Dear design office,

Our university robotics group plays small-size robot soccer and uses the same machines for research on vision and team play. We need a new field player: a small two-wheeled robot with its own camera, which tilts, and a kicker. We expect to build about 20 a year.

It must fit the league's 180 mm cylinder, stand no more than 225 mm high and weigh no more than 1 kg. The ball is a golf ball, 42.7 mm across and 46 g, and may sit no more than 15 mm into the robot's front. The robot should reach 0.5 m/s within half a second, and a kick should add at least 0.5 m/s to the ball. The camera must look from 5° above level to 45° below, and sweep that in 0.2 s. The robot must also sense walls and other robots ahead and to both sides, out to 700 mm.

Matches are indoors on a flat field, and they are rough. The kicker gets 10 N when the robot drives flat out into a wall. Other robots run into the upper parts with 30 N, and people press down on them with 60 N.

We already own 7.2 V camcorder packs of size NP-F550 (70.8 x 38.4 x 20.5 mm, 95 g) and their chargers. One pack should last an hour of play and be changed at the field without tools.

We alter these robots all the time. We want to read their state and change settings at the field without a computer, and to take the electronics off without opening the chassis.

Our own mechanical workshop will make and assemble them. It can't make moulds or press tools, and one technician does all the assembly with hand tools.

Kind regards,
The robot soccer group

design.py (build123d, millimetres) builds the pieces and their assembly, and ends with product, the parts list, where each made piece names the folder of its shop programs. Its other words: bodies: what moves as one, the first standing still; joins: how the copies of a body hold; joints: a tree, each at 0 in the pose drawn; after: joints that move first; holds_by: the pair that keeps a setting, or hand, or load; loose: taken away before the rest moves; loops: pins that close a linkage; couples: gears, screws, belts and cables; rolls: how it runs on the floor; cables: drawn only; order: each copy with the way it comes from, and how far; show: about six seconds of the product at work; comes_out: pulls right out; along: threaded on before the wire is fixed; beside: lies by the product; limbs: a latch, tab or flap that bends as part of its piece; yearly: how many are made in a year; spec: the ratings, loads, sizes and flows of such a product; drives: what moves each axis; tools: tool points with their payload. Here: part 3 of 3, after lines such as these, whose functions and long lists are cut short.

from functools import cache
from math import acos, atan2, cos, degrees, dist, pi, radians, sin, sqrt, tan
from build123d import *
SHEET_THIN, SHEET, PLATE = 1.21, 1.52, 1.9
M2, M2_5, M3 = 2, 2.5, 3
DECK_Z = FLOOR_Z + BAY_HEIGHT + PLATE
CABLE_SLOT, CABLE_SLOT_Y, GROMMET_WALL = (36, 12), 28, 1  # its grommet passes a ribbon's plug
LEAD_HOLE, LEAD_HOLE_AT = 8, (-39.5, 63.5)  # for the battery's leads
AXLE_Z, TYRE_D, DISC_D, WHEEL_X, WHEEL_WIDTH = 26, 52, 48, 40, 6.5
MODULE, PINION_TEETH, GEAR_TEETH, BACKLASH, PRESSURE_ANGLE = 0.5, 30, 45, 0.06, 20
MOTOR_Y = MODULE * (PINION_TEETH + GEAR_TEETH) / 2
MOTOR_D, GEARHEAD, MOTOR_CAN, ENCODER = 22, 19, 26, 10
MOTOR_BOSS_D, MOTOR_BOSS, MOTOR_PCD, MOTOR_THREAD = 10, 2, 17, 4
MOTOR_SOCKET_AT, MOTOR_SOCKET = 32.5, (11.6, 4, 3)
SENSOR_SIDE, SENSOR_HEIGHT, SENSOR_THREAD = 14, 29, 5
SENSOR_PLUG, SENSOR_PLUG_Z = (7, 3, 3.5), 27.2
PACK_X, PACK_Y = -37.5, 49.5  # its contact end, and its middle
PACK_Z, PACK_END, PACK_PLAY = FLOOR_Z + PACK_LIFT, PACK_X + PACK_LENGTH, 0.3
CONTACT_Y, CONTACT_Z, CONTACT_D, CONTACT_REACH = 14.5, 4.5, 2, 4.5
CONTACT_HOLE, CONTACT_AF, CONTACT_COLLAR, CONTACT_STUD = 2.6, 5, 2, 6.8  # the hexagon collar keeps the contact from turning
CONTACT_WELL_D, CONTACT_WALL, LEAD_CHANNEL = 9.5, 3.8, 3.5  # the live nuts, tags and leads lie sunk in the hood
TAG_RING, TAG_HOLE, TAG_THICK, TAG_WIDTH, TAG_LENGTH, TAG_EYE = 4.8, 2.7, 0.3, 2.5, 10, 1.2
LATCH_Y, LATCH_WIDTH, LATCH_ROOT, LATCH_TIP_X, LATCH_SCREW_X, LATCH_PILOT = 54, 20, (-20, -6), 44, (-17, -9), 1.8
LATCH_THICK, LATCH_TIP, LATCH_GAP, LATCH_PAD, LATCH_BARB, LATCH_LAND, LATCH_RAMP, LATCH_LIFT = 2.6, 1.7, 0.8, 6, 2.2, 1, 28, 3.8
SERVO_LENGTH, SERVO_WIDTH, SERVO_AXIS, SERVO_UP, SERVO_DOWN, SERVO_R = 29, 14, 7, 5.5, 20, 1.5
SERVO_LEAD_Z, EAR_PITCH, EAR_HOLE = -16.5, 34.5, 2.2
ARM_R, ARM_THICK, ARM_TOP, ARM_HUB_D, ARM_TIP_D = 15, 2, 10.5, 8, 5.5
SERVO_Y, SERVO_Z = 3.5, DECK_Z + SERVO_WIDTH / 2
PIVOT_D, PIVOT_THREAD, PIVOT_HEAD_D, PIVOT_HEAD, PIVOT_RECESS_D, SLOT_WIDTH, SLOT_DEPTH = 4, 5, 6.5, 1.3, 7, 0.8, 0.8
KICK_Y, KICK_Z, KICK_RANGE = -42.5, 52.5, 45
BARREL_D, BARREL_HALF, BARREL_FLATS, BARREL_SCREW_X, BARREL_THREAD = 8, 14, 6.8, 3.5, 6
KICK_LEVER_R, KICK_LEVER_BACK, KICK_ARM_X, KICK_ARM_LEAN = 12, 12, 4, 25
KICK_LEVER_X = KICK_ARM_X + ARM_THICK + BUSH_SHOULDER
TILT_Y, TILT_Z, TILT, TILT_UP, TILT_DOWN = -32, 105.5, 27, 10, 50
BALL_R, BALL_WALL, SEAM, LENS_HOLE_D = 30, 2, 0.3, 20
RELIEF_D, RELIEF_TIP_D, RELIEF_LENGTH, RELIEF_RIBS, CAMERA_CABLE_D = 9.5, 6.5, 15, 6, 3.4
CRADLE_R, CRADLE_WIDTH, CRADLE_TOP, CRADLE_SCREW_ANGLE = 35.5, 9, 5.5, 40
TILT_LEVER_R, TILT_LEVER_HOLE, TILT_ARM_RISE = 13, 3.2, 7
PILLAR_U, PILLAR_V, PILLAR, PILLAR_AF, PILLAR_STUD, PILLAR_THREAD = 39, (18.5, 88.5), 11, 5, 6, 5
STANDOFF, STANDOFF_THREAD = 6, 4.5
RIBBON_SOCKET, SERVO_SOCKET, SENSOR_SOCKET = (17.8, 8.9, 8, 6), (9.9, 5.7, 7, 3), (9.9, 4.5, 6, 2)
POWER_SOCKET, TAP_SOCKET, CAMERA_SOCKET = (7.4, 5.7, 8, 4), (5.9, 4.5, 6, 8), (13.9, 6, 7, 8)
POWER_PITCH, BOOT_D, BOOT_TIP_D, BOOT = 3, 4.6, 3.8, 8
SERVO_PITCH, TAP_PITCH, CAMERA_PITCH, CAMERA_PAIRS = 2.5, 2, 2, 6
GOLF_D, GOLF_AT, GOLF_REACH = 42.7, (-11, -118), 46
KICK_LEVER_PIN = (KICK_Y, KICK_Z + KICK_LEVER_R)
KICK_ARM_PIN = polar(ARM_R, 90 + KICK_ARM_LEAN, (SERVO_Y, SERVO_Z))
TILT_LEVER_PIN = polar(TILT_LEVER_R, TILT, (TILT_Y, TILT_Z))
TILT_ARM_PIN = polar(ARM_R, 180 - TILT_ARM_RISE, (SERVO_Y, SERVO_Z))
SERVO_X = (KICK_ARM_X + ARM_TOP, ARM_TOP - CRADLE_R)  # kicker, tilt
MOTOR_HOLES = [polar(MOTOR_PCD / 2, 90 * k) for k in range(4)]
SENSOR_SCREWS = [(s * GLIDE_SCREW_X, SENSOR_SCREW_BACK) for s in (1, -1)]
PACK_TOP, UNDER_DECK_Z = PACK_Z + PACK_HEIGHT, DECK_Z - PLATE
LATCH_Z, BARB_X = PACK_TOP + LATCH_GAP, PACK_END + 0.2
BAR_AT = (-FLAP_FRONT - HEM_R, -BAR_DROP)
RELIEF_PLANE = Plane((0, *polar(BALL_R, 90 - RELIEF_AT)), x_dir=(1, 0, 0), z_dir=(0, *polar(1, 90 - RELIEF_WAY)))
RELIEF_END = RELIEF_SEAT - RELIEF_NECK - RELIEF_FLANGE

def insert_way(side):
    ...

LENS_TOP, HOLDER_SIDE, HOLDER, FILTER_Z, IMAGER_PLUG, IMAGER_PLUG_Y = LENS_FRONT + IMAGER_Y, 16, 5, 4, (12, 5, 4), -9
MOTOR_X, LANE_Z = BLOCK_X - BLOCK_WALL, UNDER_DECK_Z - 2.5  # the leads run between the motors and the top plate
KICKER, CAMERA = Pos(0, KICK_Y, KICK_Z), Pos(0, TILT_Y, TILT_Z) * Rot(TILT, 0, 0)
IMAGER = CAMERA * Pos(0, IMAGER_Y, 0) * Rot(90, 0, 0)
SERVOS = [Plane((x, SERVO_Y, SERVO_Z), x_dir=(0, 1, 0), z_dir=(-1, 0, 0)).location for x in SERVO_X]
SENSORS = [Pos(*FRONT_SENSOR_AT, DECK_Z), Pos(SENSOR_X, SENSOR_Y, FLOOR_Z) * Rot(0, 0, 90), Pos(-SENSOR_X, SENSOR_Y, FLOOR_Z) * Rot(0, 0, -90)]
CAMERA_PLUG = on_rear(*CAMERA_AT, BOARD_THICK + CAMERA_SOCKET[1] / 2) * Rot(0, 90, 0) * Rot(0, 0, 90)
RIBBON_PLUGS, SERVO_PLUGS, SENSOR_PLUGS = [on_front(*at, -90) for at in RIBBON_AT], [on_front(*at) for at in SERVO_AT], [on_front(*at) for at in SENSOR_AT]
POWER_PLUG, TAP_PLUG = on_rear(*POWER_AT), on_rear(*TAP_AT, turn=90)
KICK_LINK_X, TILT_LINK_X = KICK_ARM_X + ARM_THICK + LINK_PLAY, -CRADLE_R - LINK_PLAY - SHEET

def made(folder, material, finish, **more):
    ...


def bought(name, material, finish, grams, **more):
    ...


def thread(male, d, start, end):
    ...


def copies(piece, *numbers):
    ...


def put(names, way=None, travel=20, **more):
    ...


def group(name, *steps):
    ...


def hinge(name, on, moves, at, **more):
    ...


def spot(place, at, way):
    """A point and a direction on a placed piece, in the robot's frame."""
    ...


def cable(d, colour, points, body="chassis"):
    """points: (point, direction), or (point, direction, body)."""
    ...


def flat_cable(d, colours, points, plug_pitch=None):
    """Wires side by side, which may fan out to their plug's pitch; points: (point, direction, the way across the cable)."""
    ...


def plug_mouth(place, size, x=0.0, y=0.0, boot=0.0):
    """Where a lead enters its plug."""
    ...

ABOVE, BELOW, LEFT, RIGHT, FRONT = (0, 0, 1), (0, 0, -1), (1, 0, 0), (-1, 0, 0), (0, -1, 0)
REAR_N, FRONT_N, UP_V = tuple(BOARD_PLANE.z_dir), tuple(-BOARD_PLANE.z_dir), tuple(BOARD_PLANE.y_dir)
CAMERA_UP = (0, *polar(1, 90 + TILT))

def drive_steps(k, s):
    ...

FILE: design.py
def ribbon(k):
    """From a motor's socket up between the motors, through the top plate and to its plug on the controller."""
    s, across = (-1, 1)[k], (1, 0, 0)
    x, under = s * (MOTOR_SOCKET_AT - MOTOR_X), LANE_Z
    mouth, way = plug_mouth(RIBBON_PLUGS[k], RIBBON_SOCKET)
    start = s * (MOTOR_Y - MOTOR_D / 2 - MOTOR_SOCKET[2] / 2)
    low = [((x, start, AXLE_Z), (0, -s, 0), across), ((x, start - 5 * s, AXLE_Z + 5), ABOVE, across), ((x, 9, under), (0, 1, 0), across),
           ((x, CABLE_SLOT_Y - 5, under), (0, 1, 0), across), ((x, CABLE_SLOT_Y, under + 5), ABOVE, across)]
    high = [[((-20, 6, 70), (-0.4, -0.6, 1), (1, -0.6, 0)), ((-29, 3, 88), (-0.1, 0.3, 1), (0.5, -0.9, 0.3))],
            [((-8, 19, 58), (-1, -0.3, 0.6), (0.4, -0.6, 0.6)), ((-27, 15, 72), (-0.3, 0.2, 1), (0.5, -0.8, 0.4))]][k]
    return flat_cable(1.27, ["#b4b4bc"] * 8, low + high + [(mouth, way + Vector(0, 0, 0.7), UP_V)])


def servo_lead(k):
    """Brown goes to ground on pin 1, red to 5 V on pin 2, and orange to the signal on pin 3."""
    start, way = spot(SERVOS[k], (SERVO_AXIS, 0, SERVO_LEAD_Z), (1, 0, 0))
    mouth, inward = plug_mouth(SERVO_PLUGS[k], SERVO_SOCKET)
    middle = [((34, 24, 52), (0, 1, 0.4), (0.7, -0.3, 0.7)), ((-23, 17, 55), (-1, 0.3, 0.2), (0.1, -0.3, 1))][k]
    return flat_cable(1.1, ["orange", "red", "brown"], [(start, way, ABOVE), middle, (mouth, inward, LEFT)], SERVO_PITCH)


def sensor_lead(k):
    """The front sensor's lead runs over the kicker's servo; the others rise through the top plate."""
    x, under = (0, 2.5, -2.5)[k], LANE_Z
    start = spot(SENSORS[k], ((-3.5, 3.5, -3.5)[k], 8.7, SENSOR_PLUG_Z + 1), (0, 1, 0))[0]
    mouth, inward = plug_mouth(SENSOR_PLUGS[k], SENSOR_SOCKET)
    over = [(start, RIGHT), ((27, -33, 70), (0, 1, 0)), ((29, 0, 75), (0, 0.8, 0.6))]
    low = [(start, (0, 1, 0)), ((start.X, -29, under), (0, 1, 0)), ((x, -6, under), (0, 1, 0)), ((x, CABLE_SLOT_Y - 5, under), (0, 1, 0)), ((x, CABLE_SLOT_Y + 1, under + 6), ABOVE)]
    return cable(1.8, "grey", [*(low if k else over),
                               (mouth + Vector(-3, -9, -14), (0.3, -0.1, 1)), (mouth, inward)])


def battery_lead(k):
    """From its tag up the hood's channel, under the top plate to the grommet, and over to its plug: red to the fuse on pin 1, black to ground on pin 2."""
    s, (x, y) = (1, -1)[k], LEAD_HOLE_AT
    eye = Vector(PACK_X - CONTACT_WALL - TAG_THICK - 0.7, PACK_Y + s * CONTACT_Y, PACK_Z + CONTACT_Z + TAG_LENGTH - TAG_WIDTH / 2)
    under = [((eye.X, eye.Y, PACK_TOP - 1), ABOVE), *[((eye.X, at, LANE_Z), (0, 1, 0)) for at in (eye.Y + 5.5, y - 7)] * k]
    return cable(1.4, ("red", "black")[k], [(eye, ABOVE), *under, ((x - 1, y + 1.2 * s, DECK_Z), ABOVE), ((x - 1, y + 6 + s, 52 - s), (0.1, 0.8, 0.6)),
                                             ((-36 - s, 74 + s, 59 - s), (1, 0, 0.3)), plug_mouth(POWER_PLUG, POWER_SOCKET, s * POWER_PITCH / 2)])


def camera_cable():
    on_camera = lambda place, at, way: (*spot(place, at, way), "camera")
    mouth, inward = plug_mouth(CAMERA_PLUG, CAMERA_SOCKET, boot=BOOT)
    return cable(CAMERA_CABLE_D, "#b0b0ac", [
        on_camera(IMAGER, (0, IMAGER_PLUG_Y, -IMAGER_PLUG[2]), (0, 0, -1)), on_camera(CAMERA * RELIEF_PLANE.location, (0, 0, RELIEF_END), (0, 0, 1)),
        on_camera(CAMERA * RELIEF_PLANE.location, (0, 0, RELIEF_LENGTH), (0, 0, 1)), ((0, -19, 178), (0, -0.3, 1)), ((-12, -21, 189), (-1, 0.3, -0.1)),
        ((-46, -10, 179), (-1, 0.3, -0.4)), ((-63, 1, 168), (0, 0.9, -0.4)), (mouth, inward)])


def camera_power_lead(k):
    """Red takes 5 V from pin 1 to the camera plug's pin 12, and white ground from pin 2 to its pin 11."""
    s = (1, -1)[k]
    start, inward = plug_mouth(TAP_PLUG, TAP_SOCKET, -s * TAP_PITCH / 2)
    end = plug_mouth(CAMERA_PLUG, CAMERA_SOCKET, (CAMERA_PAIRS - 1) * CAMERA_PITCH / 2, -s * CAMERA_PITCH / 2)
    return cable(1.1, ("red", "white")[k], [(start, -inward), ((-53, 47 + 0.6 * s, 155), (-0.1, 0.1, 1)), ((-55 - 0.6 * s, 26, 171 + 0.6 * s), (0.1, -1, 0.1)), end])


GEARMOTOR = "planetary gear motor 22 mm with encoder, 6 V, 20:1, 320 rpm, 0.03 N m"
BEARING = "flanged ball bearing F684ZZ, 4 x 9 x 4"
SERVO = "hobby servo mini 19 g with metal gears and aluminium arm, 5 V, 0.3 N m, 0.12 s per 60 degrees"
SENSOR = "infrared range sensor 100 to 800 mm, 5 V"
IMAGER_MODULE = "colour camera module 32 x 32 with lens, 80 x 60 pixels, 5 V"
DISPLAY = "graphic LCD module 128 x 64 dots, 84 x 76, 5 V"
KEY, RADIO = "key switch 12 x 12 with cap", "radio transceiver module 433 MHz, 5 V"
PARALLEL, SERIAL, TOP_DSUB = "D-sub socket 25-way, right angle", "D-sub socket 9-way, right angle", "D-sub plug 25-way, right angle"
SHEET_ALLOY, BAR_ALLOY = "aluminium 5052-H32", "aluminium 6061-T6"
CONNECTORS = {"Ribbon": ("box header 2x4, 2.54 mm", "light grey", "light grey", 2), "Servo": ("keyed connector 3-way, 2.5 mm, 3 A", "black", "black", 2),
              "Sensor": ("keyed connector 4-way, 2 mm", "black", "white", 3), "Battery": ("latching connector 2-way, 3 mm, 5 A", "black", "black", 1),
              "Camera power": ("keyed connector 2-way, 2 mm", "black", "red", 1), "Camera": ("keyed connector 2x6, 2 mm, right angle", "white", "dark grey", 1)}
DECK_NUTS, CHEEKS = copies("Clinch nut", 3, 4, 5, 6, 7, 8), copies("Hinge lug", 1, 2) + copies("Upright", 1, 2)
ON_CONTROLLER = ["Display socket-1", "Radio can-1", "Parallel port-1", "Serial port-1", *copies("Parallel port lock", 1, 2), *copies("Serial port lock", 1, 2), *copies("Key switch", 1, 2, 3, 4),
                 *[f"{name} socket-{k + 1}" for name, (*_, count) in CONNECTORS.items() if name != "Camera" for k in range(count)]]

product = {
    "name": "Soccer robot with tilting ball camera",
    "yearly": 20,
    "pieces": {
        "Bottom plate": made("bottom_plate", SHEET_ALLOY, "aluminium"),
        "Top plate": made("top_plate", SHEET_ALLOY, "aluminium"),
        "Post": made("post", BAR_ALLOY, "aluminium"),
        "Front glide": made("front_glide", "acetal (POM)", "white plastic"),
        "Rear glide": made("rear_glide", "acetal (POM)", "white plastic"),
        "Motor block": made("motor_block", BAR_ALLOY, "aluminium"),
        "Axle": made("axle", "stainless steel 303", "stainless steel"),
        "Pinion": made("pinion", "stainless steel 303", "stainless steel"),
        "Wheel gear": made("wheel_gear", "brass C360", "brass"),
        "Wheel": made("wheel", BAR_ALLOY, "aluminium"),
        "Battery shoe": made("battery_shoe", BAR_ALLOY, "aluminium"),
        "Battery hood": made("battery_hood", "ABS", "#2a2a2c plastic"),
        "Battery latch": made("battery_latch", "PETG", "#2a2a2c plastic"),
        "Servo post": made("servo_post", BAR_ALLOY, "aluminium"),
        "Servo strap": made("servo_strap", SHEET_ALLOY, "aluminium"),
        "Hinge lug": made("hinge_lug", BAR_ALLOY, "aluminium"),
        "Hinge barrel": made("hinge_barrel", BAR_ALLOY, "aluminium", threads=[thread(False, M3, (0, 0, s * BARREL_HALF), (0, 0, s * (BARREL_HALF - BARREL_THREAD))) for s in (1, -1)]),
        "Kicker flap": made("kicker_flap", "steel DC01", "blackened steel"),
        "Kicker bar": made("kicker_bar", "spring steel", "blackened steel"),
        "Kicker lever": made("kicker_lever", SHEET_ALLOY, "aluminium", threads=[thread(False, M2, (KICK_LEVER_X, 0, KICK_LEVER_R), (KICK_LEVER_X + SHEET, 0, KICK_LEVER_R))]),
        "Kicker link": made("kicker_link", SHEET_ALLOY, "aluminium"),
        "Tilt link": made("tilt_link", SHEET_ALLOY, "aluminium"),
        "Link bush": made("link_bush", "brass C360", "brass"),
        "Pivot screw": made("pivot_screw", "stainless steel 303", "stainless steel", threads=[thread(True, M3, (0, 0, 0), (0, 0, -PIVOT_THREAD))]),
        "Upright": made("upright", BAR_ALLOY, "aluminium"),
        "Cradle": made("cradle", BAR_ALLOY, "aluminium", threads=[thread(False, M3, (x, 0, 0), (s * BALL_R, 0, 0)) for s, x in ((1, CRADLE_R), (-1, SHEET - CRADLE_R))]),
        "Tilt lever": made("tilt_lever", SHEET_ALLOY, "aluminium", threads=[thread(False, M2, (TILT_LEVER_R, 0, 0), (TILT_LEVER_R, 0, SHEET))]),
        "Left shell": made("left_shell", "ABS", "#cfc6b8 plastic"),
        "Right shell": made("right_shell", "ABS", "#cfc6b8 plastic"),
        "Controller bracket": made("controller_bracket", SHEET_ALLOY, "aluminium"),
        "Controller board": made("controller_board", "FR4", "#14381f plastic"),
        "Top board": made("top_board", "FR4", "#1f7a2c plastic"),
        "Gearhead": bought(GEARMOTOR, "steel and zinc", "steel", 20, threads=[thread(False, M2, (x, y, 0), (x, y, -MOTOR_THREAD)) for x, y in MOTOR_HOLES]),
        "Motor": bought(GEARMOTOR, "zinc steel", "zinc steel", 30),
        "Encoder": bought(GEARMOTOR, "plastic", "light grey plastic", 4),
        "Motor shaft": bought(GEARMOTOR, "steel C45", "steel", 1.6),
        "Bearing outer ring": bought(BEARING, "steel", "steel", 0.9),
        "Bearing inner ring": bought(BEARING, "steel", "steel", 0.3),
        # The tyre is moulded 7% smaller, and drawn as stretched on
        "Tyre": bought("moulded tyre 52 x 6.5, 70 Shore A", "rubber", "black rubber", 3),
        "Range sensor": bought(SENSOR, "plastic", "#1c1c1e plastic", 4.6, threads=[thread(False, M2, (x, y, 0), (x, y, SENSOR_THREAD)) for x, y in SENSOR_SCREWS]),
        "Sensor lens": bought(SENSOR, "acrylic", "#241a22 plastic", 0.1),
        "Battery": bought("camcorder battery pack NP-F550, lithium-ion 7.2 V 1.5 Ah, with protection and thermistor", "plastic", "#3a3a3e plastic", 95),
        "Shoe liner": bought("self-adhesive polycarbonate insulating strip, 0.5 thick, cut to length", "plastic", "black plastic", 1.5),
        "Solder tag": bought("solder tag M2.5, straight", "brass, tinned", "tinned", 0.076),
        "Battery contact": bought("panel contact pin 2 mm with hexagon collar and M2.5 stud, 5 A", "brass", "nickel", 0.69, threads=[thread(True, M2_5, (0, 0, -CONTACT_COLLAR), (0, 0, -CONTACT_STUD))]),
        "Servo case": bought(SERVO, "pa6, glass-filled", "black plastic", 18),
        "Servo output": bought(SERVO, "brass", "brass", 0.8),
        "Servo arm": bought(SERVO, "aluminium", "aluminium", 0.8, threads=[thread(False, M2, (ARM_R, 0, ARM_TOP - ARM_THICK), (ARM_R, 0, ARM_TOP))]),
        "Servo pad": bought("self-adhesive firm polyurethane foam pad 26 x 12 x 2.5, 0.25 MPa at 30%", "foam", "black rubber", 0.3),
        "Grommet": bought("oval rubber grommet for a 36 x 12 slot in a 2 mm panel", "rubber", "black rubber", 0.6),
        "Lead grommet": bought("rubber grommet for an 8 mm hole, 8 x 6, 2 mm panel", "rubber", "black rubber", 0.17),
        "Pivot bush": bought("flanged plain bush 4 x 5.5 x 4, flange 9.5, plastic", "filled pa6 with solid lubricant", "dark grey plastic", 0.12),
        "Spring pin": bought("slotted spring pin ISO 8752 1.5 x 8, heavy duty, 1.58 kN", "spring steel", "oiled spring steel", 0.066, flexible=True),
        "Strain relief": bought("ribbed strain relief for 3.4 mm cable", "TPE", "#b4b0a8 plastic", 1),
        "Imager board": bought(IMAGER_MODULE, "glass-filled epoxy board", "green plastic", 7),
        "Lens holder": bought(IMAGER_MODULE, "plastic", "black plastic", 4),
        "Lens": bought(IMAGER_MODULE, "glass", "#15151c plastic", 0.5),
        "Infrared filter": bought(IMAGER_MODULE, "glass", "clear", 0.1),
        "Display board": bought(DISPLAY, "glass-filled epoxy board", "#1d5428 plastic", 19),
        "Display bezel": bought(DISPLAY, "mild steel", "zinc steel", 12),
        "Display glass": bought(DISPLAY, "glass", "#4f8a40 plastic", 30),
        "Display gasket": bought(DISPLAY, "silicone", "black rubber", 2),
        # Sockets and keys have solder tails in the boards' plated holes, which are not drawn
        "Display socket": bought("socket strip 2x10, 2.54 mm, 8.5 high", "plastic and brass", "black plastic", 1.2),
        "Display header": bought("pin header, male 2x10, 2.54 mm pitch", "plastic and brass", "black plastic", 1.2),
        "Key switch": bought(KEY, "plastic", "black plastic", 1.3),
        "Key cap": bought(KEY, "ABS", "white plastic", 0.3),
        "Aerial": bought("helical stub aerial 433 MHz, 39 mm long, with M2.5 stud", "steel in a pvc sleeve", "black plastic", 5.4, threads=[thread(True, M2_5, (0, 0, 0), (0, 0, -5))]),
        "Radio board": bought(RADIO, "glass-filled epoxy board", "#1d5428 plastic", 3),
        "Radio can": bought(RADIO, "tinned steel", "tin", 5),
        "Parallel port": bought(PARALLEL, "PBT-GF30", "black plastic", 7),
        "Parallel port shell": bought(PARALLEL, "tinned steel", "nickel", 6),
        "Parallel port lock": bought(PARALLEL, "brass, tinned", "tin", 0.2),
        "Serial port": bought(SERIAL, "PBT-GF30", "black plastic", 3.5),
        "Serial port shell": bought(SERIAL, "tinned steel", "nickel", 4),
        "Serial port lock": bought(SERIAL, "brass, tinned", "tin", 0.2),
        "Top plug": bought(TOP_DSUB, "PBT-GF30", "black plastic", 7),
        "Top plug shell": bought(TOP_DSUB, "tinned steel", "nickel", 5),
        **{f"{name} socket": bought(f"{kind}, socket", "plastic and brass", f"{colour} plastic", 0.6) for name, (kind, colour, *_) in CONNECTORS.items()},
        **{f"{name} plug": bought(f"{kind}, plug", "plastic and brass", f"{colour} plastic", 0.6) for name, (kind, _, colour, _) in CONNECTORS.items()},
        **{name: bought(f"male-female hexagon standoff M2.5 x {length} + 6, 5 across flats, brass", "brass", "nickel", grams,
                        threads=[thread(True, M2_5, (0, 0, 0), (0, 0, -PILLAR_STUD)), thread(False, M2_5, (0, 0, length), (0, 0, length - depth))])
           for name, length, depth, grams in (("Pillar", PILLAR, PILLAR_THREAD, 2), ("Standoff", STANDOFF, STANDOFF_THREAD, 1.15))},

        **{name: {"bought": size} for name, size in {
            "Motor screw": "ISO4762 M2x6", "Upright screw": "ISO4762 M2x6", "Set screw": "ISO4026 M2.5x3", "Block screw": "ISO7045 M2.5x6", "Plate screw": "ISO10642 M2.5x6",
            "Front glide screw": "ISO7045 M2x10", "Glide nut": "ISO4032 M2", "Front sensor screw": "ISO7045 M2x6", "Rear glide screw": "ISO7045 M2x8", "Floor screw": "ISO7045 M2x6", "Shoe screw": "ISO7045 M2x4", "Hood screw": "TAPPING 2.9x9.5",
            "Strap screw": "ISO7045 M2.5x5", "Lug screw": "ISO7045 M2.5x6", "Bracket screw": "ISO7045 M2.5x6", "Board screw": "ISO7045 M2.5x6", "Pan screw": "ISO7045 M2.5x5",
            "Lever screw": "ISO10642 M2x6", "Lever nut": "ISO4032 M2", "Arm screw": "ISO10642 M2x5", "Heel screw": "ISO10642 M2x5", "Ear screw": "ISO7045 M2x6",
            "Barrel screw": "ISO7045 M2x4", "Shell screw": "TAPPING 2.2x9.5", "Cradle screw": "ISO10642 M3x10", "Latch screw": "TAPPING 2.2x6.5", "Shell dowel": "ISO2338 2x8",
            "Shell insert": "INSERT M3x4", "Clinch nut": "CLINCH M2.5", "Standoff nut": "ISO4032 M2.5", "Pillar nut": "ISO4032 M2.5", "Contact nut": "ISO4032 M2.5"}.items()},
        "Golf ball": bought("golf ball", "plastic", "#ff5a0a plastic", 46, prop=True),
    },
    "bodies": {
        "chassis": ["Bottom plate-1"],
        **{f"{side} wheel": [f"Axle-{k}", f"Wheel gear-{k}", f"Wheel-{k}", f"Tyre-{k}", *copies("Bearing inner ring", 2 * k - 1, 2 * k), *copies("Set screw", 3 * k - 2, 3 * k)] for k, side in ((1, "left"), (2, "right"))},
        **{f"{side} pinion": [f"Motor shaft-{k}", f"Pinion-{k}", f"Set screw-{3 * k - 1}"] for k, side in ((1, "left"), (2, "right"))},
        "kicker": ["Hinge barrel-1", "Kicker flap-1", "Kicker bar-1", "Kicker lever-1", "Link bush-1", "Lever screw-1", "Lever nut-1", *copies("Barrel screw", 1, 2, 3, 4), *copies("Pivot screw", 1, 2)],
        "kicker arm": ["Servo output-1", "Servo arm-1", "Link bush-2", "Arm screw-1"],
        "kicker link": ["Kicker link-1"],
        "camera": ["Cradle-1", "Tilt lever-1", "Heel screw-1", "Left shell-1", "Right shell-1", "Shell screw-1", "Strain relief-1", "Imager board-1", "Lens holder-1", "Lens-1", "Infrared filter-1", "Link bush-3", "Lever screw-2", "Lever nut-2",
                   *copies("Shell dowel", 1, 2), *copies("Shell insert", 1, 2), *copies("Cradle screw", 1, 2), *copies("Pivot screw", 3, 4)],
        "tilt arm": ["Servo output-2", "Servo arm-2", "Link bush-4", "Arm screw-2"],
        "tilt link": ["Tilt link-1"],
        "battery": ["Battery-1"],
        "ball": ["Golf ball-1"],
    },
    # Machine screws, set screws and pivot screws go in with medium thread-locker, which has no join of its own
    "joins": [
        *[[f"Bearing outer ring-{n}", f"Motor block-{(n + 1) // 2}", "press"] for n in (1, 2, 3, 4)],
        ["Kicker bar-1", "Kicker flap-1", "solder"], ["Shoe liner-1", "Battery shoe-1", "glue"],
        *[[f"Servo pad-{k}", f"Servo strap-{k}", "glue"] for k in (1, 2)],
        ["Shell insert-1", "Left shell-1", "press"], ["Shell insert-2", "Right shell-1", "press"],  # knurled, and melted in with an iron
        *[[name, "Top plate-1", "press"] for name in DECK_NUTS],
        *[[name, "Controller bracket-1", "press"] for name in copies("Clinch nut", 1, 2)],
        *[[f"Pivot bush-{k}", cheek, "press"] for k, cheek in enumerate(CHEEKS, 1)],
        *[[name, into, "press"] for k, cheek in enumerate(CHEEKS, 1) for name in copies("Spring pin", 2 * k - 1, 2 * k) for into in (cheek, "Top plate-1")],
        *[[name, "Controller board-1", "solder"] for name in ON_CONTROLLER],
        ["Display header-1", "Display board-1", "solder"], ["Top plug-1", "Top board-1", "solder"], ["Camera socket-1", "Top board-1", "solder"],
        ["Lens holder-1", "Imager board-1", "glue"], ["Lens-1", "Lens holder-1", "glue"], ["Infrared filter-1", "Lens holder-1", "glue"],  # as the module is sold
        # Plugs are held by their contact springs and latches, and pull out by hand
        ["Top plug shell-1", "Parallel port shell-1", "press"], ["Display header-1", "Display socket-1", "press"],
        *[[f"{name} plug-{k + 1}", f"{name} socket-{k + 1}", "press"] for name, (*_, count) in CONNECTORS.items() for k in range(count)],
    ],
    "joints": [
        hinge("left wheel", "chassis", "left wheel", (WHEEL_X, 0, AXLE_Z)),
        hinge("right wheel", "chassis", "right wheel", (-WHEEL_X, 0, AXLE_Z)),
        hinge("left pinion", "chassis", "left pinion", (MOTOR_X, -MOTOR_Y, AXLE_Z)),
        hinge("right pinion", "chassis", "right pinion", (-MOTOR_X, MOTOR_Y, AXLE_Z)),
        {**hinge("kicker", "chassis", "kicker", (0, KICK_Y, KICK_Z), range=[0, KICK_RANGE]), "axis": [-1, 0, 0]},
        hinge("kicker arm", "chassis", "kicker arm", (SERVO_X[0] - SERVO_UP, SERVO_Y, SERVO_Z)),
        hinge("kicker link", "kicker arm", "kicker link", (KICK_LINK_X, *KICK_ARM_PIN)),
        hinge("camera tilt", "chassis", "camera", (0, TILT_Y, TILT_Z), range=[-TILT_UP - TILT, TILT_DOWN - TILT]),
        hinge("tilt arm", "chassis", "tilt arm", (SERVO_X[1] - SERVO_UP, SERVO_Y, SERVO_Z)),
        hinge("tilt link", "tilt arm", "tilt link", (TILT_LINK_X, *TILT_ARM_PIN)),
        {"name": "battery", "type": "slide", "on": "chassis", "moves": "battery", "at": [PACK_X, PACK_Y, PACK_Z], "axis": list(LEFT), "range": [0, 90],
         "comes_out": True, "after": {"battery latch": LATCH_LIFT}, "holds_by": ["Battery latch-1", "Battery-1"]},
        {"name": "ball", "type": "slide", "on": "chassis", "moves": "ball", "at": [*GOLF_AT, GOLF_D / 2], "axis": list(FRONT), "range": [-GOLF_REACH, 90], "loose": True},
    ],
    "limbs": [{"name": "battery latch", "of": "Battery latch-1", "box": [[LATCH_ROOT[1] + 2, LATCH_Y - LATCH_WIDTH, PACK_Z], [LATCH_TIP_X + 1, LATCH_Y + LATCH_WIDTH, UNDER_DECK_Z]],
               "at": [LATCH_ROOT[1] + 2, LATCH_Y, LATCH_Z + LATCH_THICK / 2], "axis": list(FRONT), "range": [0, LATCH_LIFT]}],
    "loops": [{"between": ["kicker link", "kicker"], "at": [KICK_LINK_X, *KICK_LEVER_PIN], "axis": [1, 0, 0]},
              {"between": ["tilt link", "camera"], "at": [TILT_LINK_X, *TILT_LEVER_PIN], "axis": [1, 0, 0]}],
    "couples": [{"follows": f"{side} pinion", "drive": f"{side} wheel", "ratio": -GEAR_TEETH / PINION_TEETH, "between": [f"Pinion-{k}", f"Wheel gear-{k}"]} for k, side in ((1, "left"), (2, "right"))],
    # Wheels: 0.03 N m and 320 rpm through 1.5 to 1 give 0.043 N m and 0.58 m/s; the peak takes 0.8 A.
    # Kicker and tilt: the servo's 0.3 N m and 500 degrees a second, at the weakest and the slowest place of each linkage.
    # The kicker's bar moves at 0.39 m/s, and the ball bounces off it at about 0.6 m/s, on top of the robot's own speed.
    "drives": [
        *[{"joint": f"{side} wheel", "by": [f"Gearhead-{k}", f"Motor shaft-{k}"], "rated": 0.04, "peak": 0.12, "speed": 1260} for k, side in ((1, "left"), (2, "right"))],
        {"joint": "kicker", "by": ["Servo case-1", "Servo output-1"], "rated": 0.05, "peak": 0.15, "speed": 555},
        {"joint": "camera tilt", "by": ["Servo case-2", "Servo output-2"], "rated": 0.08, "peak": 0.24, "speed": 550},
    ],
    "tools": [{"on": "Kicker bar-1", "at": [0, KICK_Y + BAR_AT[0], KICK_Z + BAR_AT[1]], "payload_kg": 0.046}],
    "rolls": {"along": [0, -1, 0], "wheels": [["left wheel", "Tyre-1"], ["right wheel", "Tyre-2"]]},
    "beside": ["Golf ball-1"],
    # Rails: the pack gives 7.2 V through its own protection, a 5 A fuse and the main switch's transistor. It is charged off the robot, as in a camcorder. It feeds
    #   the motor bridge (0.8 A a motor, 1.2 A rated; the battery gauge sets the longest pulse, so that the motors get 6 V);
    #   a linear regulator, 5 V, 0.5 A for logic, display, radio, camera, encoders and range sensors; and a step-down converter, 5 V, 3 A, of which each servo takes 1 A.
    #   Play draws about 1.2 A; all four peaks at once make 3.7 A.
    # Each motor and its encoder: one half of the bridge and two timer inputs, by the 8-way ribbon that it is sold with, whose plug passes the grommet.
    # Each servo: a timer output, by its 3-way lead.
    # Each range sensor: a clock and a data line, by its 4-core lead. Camera: the top board, by the grey cable; its 5 V by the red and white lead.
    # There is no stop button: the main switch cuts the drives, and a reset or low voltage disables the bridge.
    "cables": [camera_cable(), camera_power_lead(0), camera_power_lead(1), *ribbon(0), *ribbon(1), *servo_lead(0), *servo_lead(1),
               *[sensor_lead(k) for k in range(3)], battery_lead(0), battery_lead(1)],
    "order": [
        put("Bottom plate-1"),
        put(copies("Post", 1, 2), ABOVE), put(copies("Plate screw", 7, 8), BELOW),
        put("Battery shoe-1", ABOVE, 45), put(copies("Shoe screw", 1, 2), BELOW), put("Shoe liner-1", ABOVE, 45),
        *drive_steps(1, 1), *drive_steps(2, -1),
        *[put([f"Range sensor-{k}", *copies("Sensor lens", 2 * k - 1, 2 * k)], ABOVE, 45) for k in (2, 3)], put(copies("Floor screw", 1, 2, 3, 4), BELOW),
        put(["Front glide-1", "Rear glide-1"], BELOW), put(copies("Front glide screw", 1, 2) + copies("Rear glide screw", 1, 2), BELOW), put(copies("Glide nut", 1, 2), ABOVE),
        group("hood", put("Battery hood-1"), put(copies("Battery contact", 1, 2), LEFT), put(copies("Solder tag", 1, 2), RIGHT), put(copies("Contact nut", 1, 2), RIGHT)),
        put("@hood", ABOVE, 45), put(copies("Hood screw", 1, 2), BELOW),
        group("bracket", put("Controller bracket-1"), put(copies("Clinch nut", 1, 2), ABOVE, 3), put(copies("Standoff", 1, 2, 3, 4), REAR_N, 8), put(copies("Standoff nut", 1, 2, 3, 4), FRONT_N, 4.5)),
        *[group(f"cheek {k}", put(cheek), put(f"Pivot bush-{k}", (LEFT, RIGHT)[k % 2], 10)) for k, cheek in enumerate(CHEEKS, 1)],
        group("deck", put("Top plate-1"), put(DECK_NUTS, BELOW, 3), put(["Grommet-1", "Lead grommet-1"], ABOVE, 6), put(copies("Spring pin", *range(1, 9)), ABOVE),
              *[put(f"@cheek {k}", ABOVE) for k in (1, 2, 3, 4)], put(copies("Upright screw", 1, 2, 3, 4), BELOW), put(copies("Lug screw", 1, 2), ABOVE),
              put("Battery latch-1", BELOW), put(copies("Latch screw", 1, 2), ABOVE), put("@bracket", ABOVE), put(copies("Bracket screw", 1, 2), BELOW)),
        put("@deck", ABOVE, 30), put(copies("Plate screw", 1, 2, 3, 4, 5, 6), ABOVE),
        *[group(f"servo {k}", put([f"Servo case-{k}", f"Servo output-{k}", f"Servo arm-{k}"]), put(copies("Servo post", 2 * k - 1, 2 * k), BELOW), put(copies("Ear screw", 2 * k - 1, 2 * k), LEFT)) for k in (1, 2)],
        put("@servo 1", ABOVE, 80), put("@servo 2", ABOVE, 80),
        *[group(f"strap {k}", put(f"Servo strap-{k}"), put(f"Servo pad-{k}", BELOW)) for k in (1, 2)],
        put("@strap 1", ABOVE, 80), put("@strap 2", ABOVE, 80), put(copies("Strap screw", 1, 2, 3, 4), ABOVE),
        group("kicker", put("Kicker flap-1"), put("Kicker bar-1", BELOW), put("Hinge barrel-1", ABOVE), put(copies("Barrel screw", 1, 2), BELOW, 12),
              put("Kicker lever-1", ABOVE), put(copies("Barrel screw", 3, 4), ABOVE)),
        put("@kicker", FRONT, 40), put("Pivot screw-1", LEFT), put("Pivot screw-2", RIGHT),
        put("Kicker link-1", ABOVE), put("Link bush-1", RIGHT, 10), put("Lever screw-1", RIGHT, 10), put("Lever nut-1", LEFT, 10), put("Link bush-2", LEFT, 10), put("Arm screw-1", LEFT, 10),
        put(["Range sensor-1", *copies("Sensor lens", 1, 2)], ABOVE, 45), put(copies("Front sensor screw", 1, 2), BELOW, 40),
        group("tilt linkage", put("Tilt lever-1"), put("Tilt link-1", RIGHT), put("Link bush-3", RIGHT), put("Lever screw-2", RIGHT), put("Lever nut-2", LEFT)),
        group("camera", put("Right shell-1"), put(copies("Shell dowel", 1, 2), LEFT), put("Shell insert-2", spot(CAMERA, (0, 0, 0), insert_way(-1))[1], 10),
              put(["Imager board-1", "Lens holder-1", "Lens-1", "Infrared filter-1"], LEFT, 40), put("Strain relief-1", LEFT),
              put("Left shell-1", LEFT, 40), put("Shell insert-1", spot(CAMERA, (0, 0, 0), insert_way(1))[1], 10), put("Shell screw-1", LEFT, 40),
              put("Cradle-1", -Vector(CAMERA_UP), 45), *[put(f"Cradle screw-{k}", spot(CAMERA, (0, 0, 0), insert_way(s))[1]) for k, s in ((1, 1), (2, -1))],
              put("@tilt linkage", RIGHT), put("Heel screw-1", RIGHT)),
        put("@camera", ABOVE, 60), put("Pivot screw-3", LEFT), put("Pivot screw-4", RIGHT),
        put("Link bush-4", RIGHT, 10), put("Arm screw-2", RIGHT, 10),
        group("controller", put("Controller board-1"),
              *[put([f"{port}-1", f"{port} shell-1", *copies(f"{port} lock", 1, 2)], REAR_N) for port in ("Parallel port", "Serial port")],
              *[put([f"Key switch-{k}", f"Key cap-{k}"], REAR_N) for k in (1, 2, 3, 4)], put(["Display socket-1", "Battery socket-1", "Camera power socket-1"], REAR_N),
              put(["Radio board-1", "Radio can-1"], FRONT_N), put([*copies("Ribbon socket", 1, 2), *copies("Servo socket", 1, 2), *copies("Sensor socket", 1, 2, 3)], FRONT_N),
              put(copies("Pillar", 3, 4), REAR_N), put(copies("Pillar nut", 1, 2), FRONT_N)),
        put("@controller", REAR_N, 40), put(copies("Board screw", 1, 2), REAR_N), put(copies("Pillar", 1, 2), REAR_N),
        group("display", put(["Display board-1", "Display bezel-1", "Display glass-1", "Display gasket-1"]), put("Display header-1", FRONT_N)),
        put("@display", REAR_N), put(copies("Pan screw", 1, 2, 3), REAR_N), put("Aerial-1", REAR_N),
        group("top board", put("Top board-1"), put(["Top plug-1", "Top plug shell-1"], REAR_N), put("Camera socket-1", REAR_N)), put("@top board", UP_V),
        put(copies("Ribbon plug", 1, 2), path=[list(Vector(FRONT_N) * 7), [-30, 0, 0]]), put([*copies("Servo plug", 1, 2), *copies("Sensor plug", 1, 2, 3)], FRONT_N, 7),
        put(["Battery plug-1", "Camera power plug-1"], REAR_N, 10), put("Camera plug-1", RIGHT, 10),
        put("Battery-1", LEFT, 90),
        put("Golf ball-1", ABOVE),
    ],
    "show": [
        {"move": {"camera tilt": -TILT_UP - TILT, "roll": -60, "ball": 60}, "seconds": 1.4},
        {"move": {"camera tilt": 0}, "seconds": 0.8},
        {"move": {"camera tilt": TILT_DOWN - TILT, "roll": GOLF_REACH, "ball": -GOLF_REACH}, "seconds": 1.8},
        {"move": {"kicker": KICK_RANGE, "ball": 0}, "seconds": 0.15, "steady": True},
        {"move": {"camera tilt": -10, "ball": 90}, "seconds": 0.5, "steady": True},
        {"move": {"kicker": 0, "camera tilt": 0}, "seconds": 1.2},
    ],
    # The wheels' peak torque pushes the kicker against a wall with 10 N; the flap gives 0.8, and then lies on the bottom plate's edge.
    "spec": {"grams": 850, "volts": 7.2, "loads": [
        {"on": "Kicker bar-1", "newtons": 10, "way": [0, 1, 0]},
        # Another robot runs into it, and a hand presses on it
        {"on": "Left shell-1", "newtons": 30, "way": [-1, 0, 0]}, {"on": "Left shell-1", "newtons": 30, "way": [0, 1, 0]}, {"on": "Left shell-1", "newtons": 60, "way": [0, 0, -1]},
        {"on": "Display bezel-1", "newtons": 30, "way": list(FRONT_N)}, {"on": "Serial port shell-1", "newtons": 60, "way": list(-Vector(UP_V))}]},
}
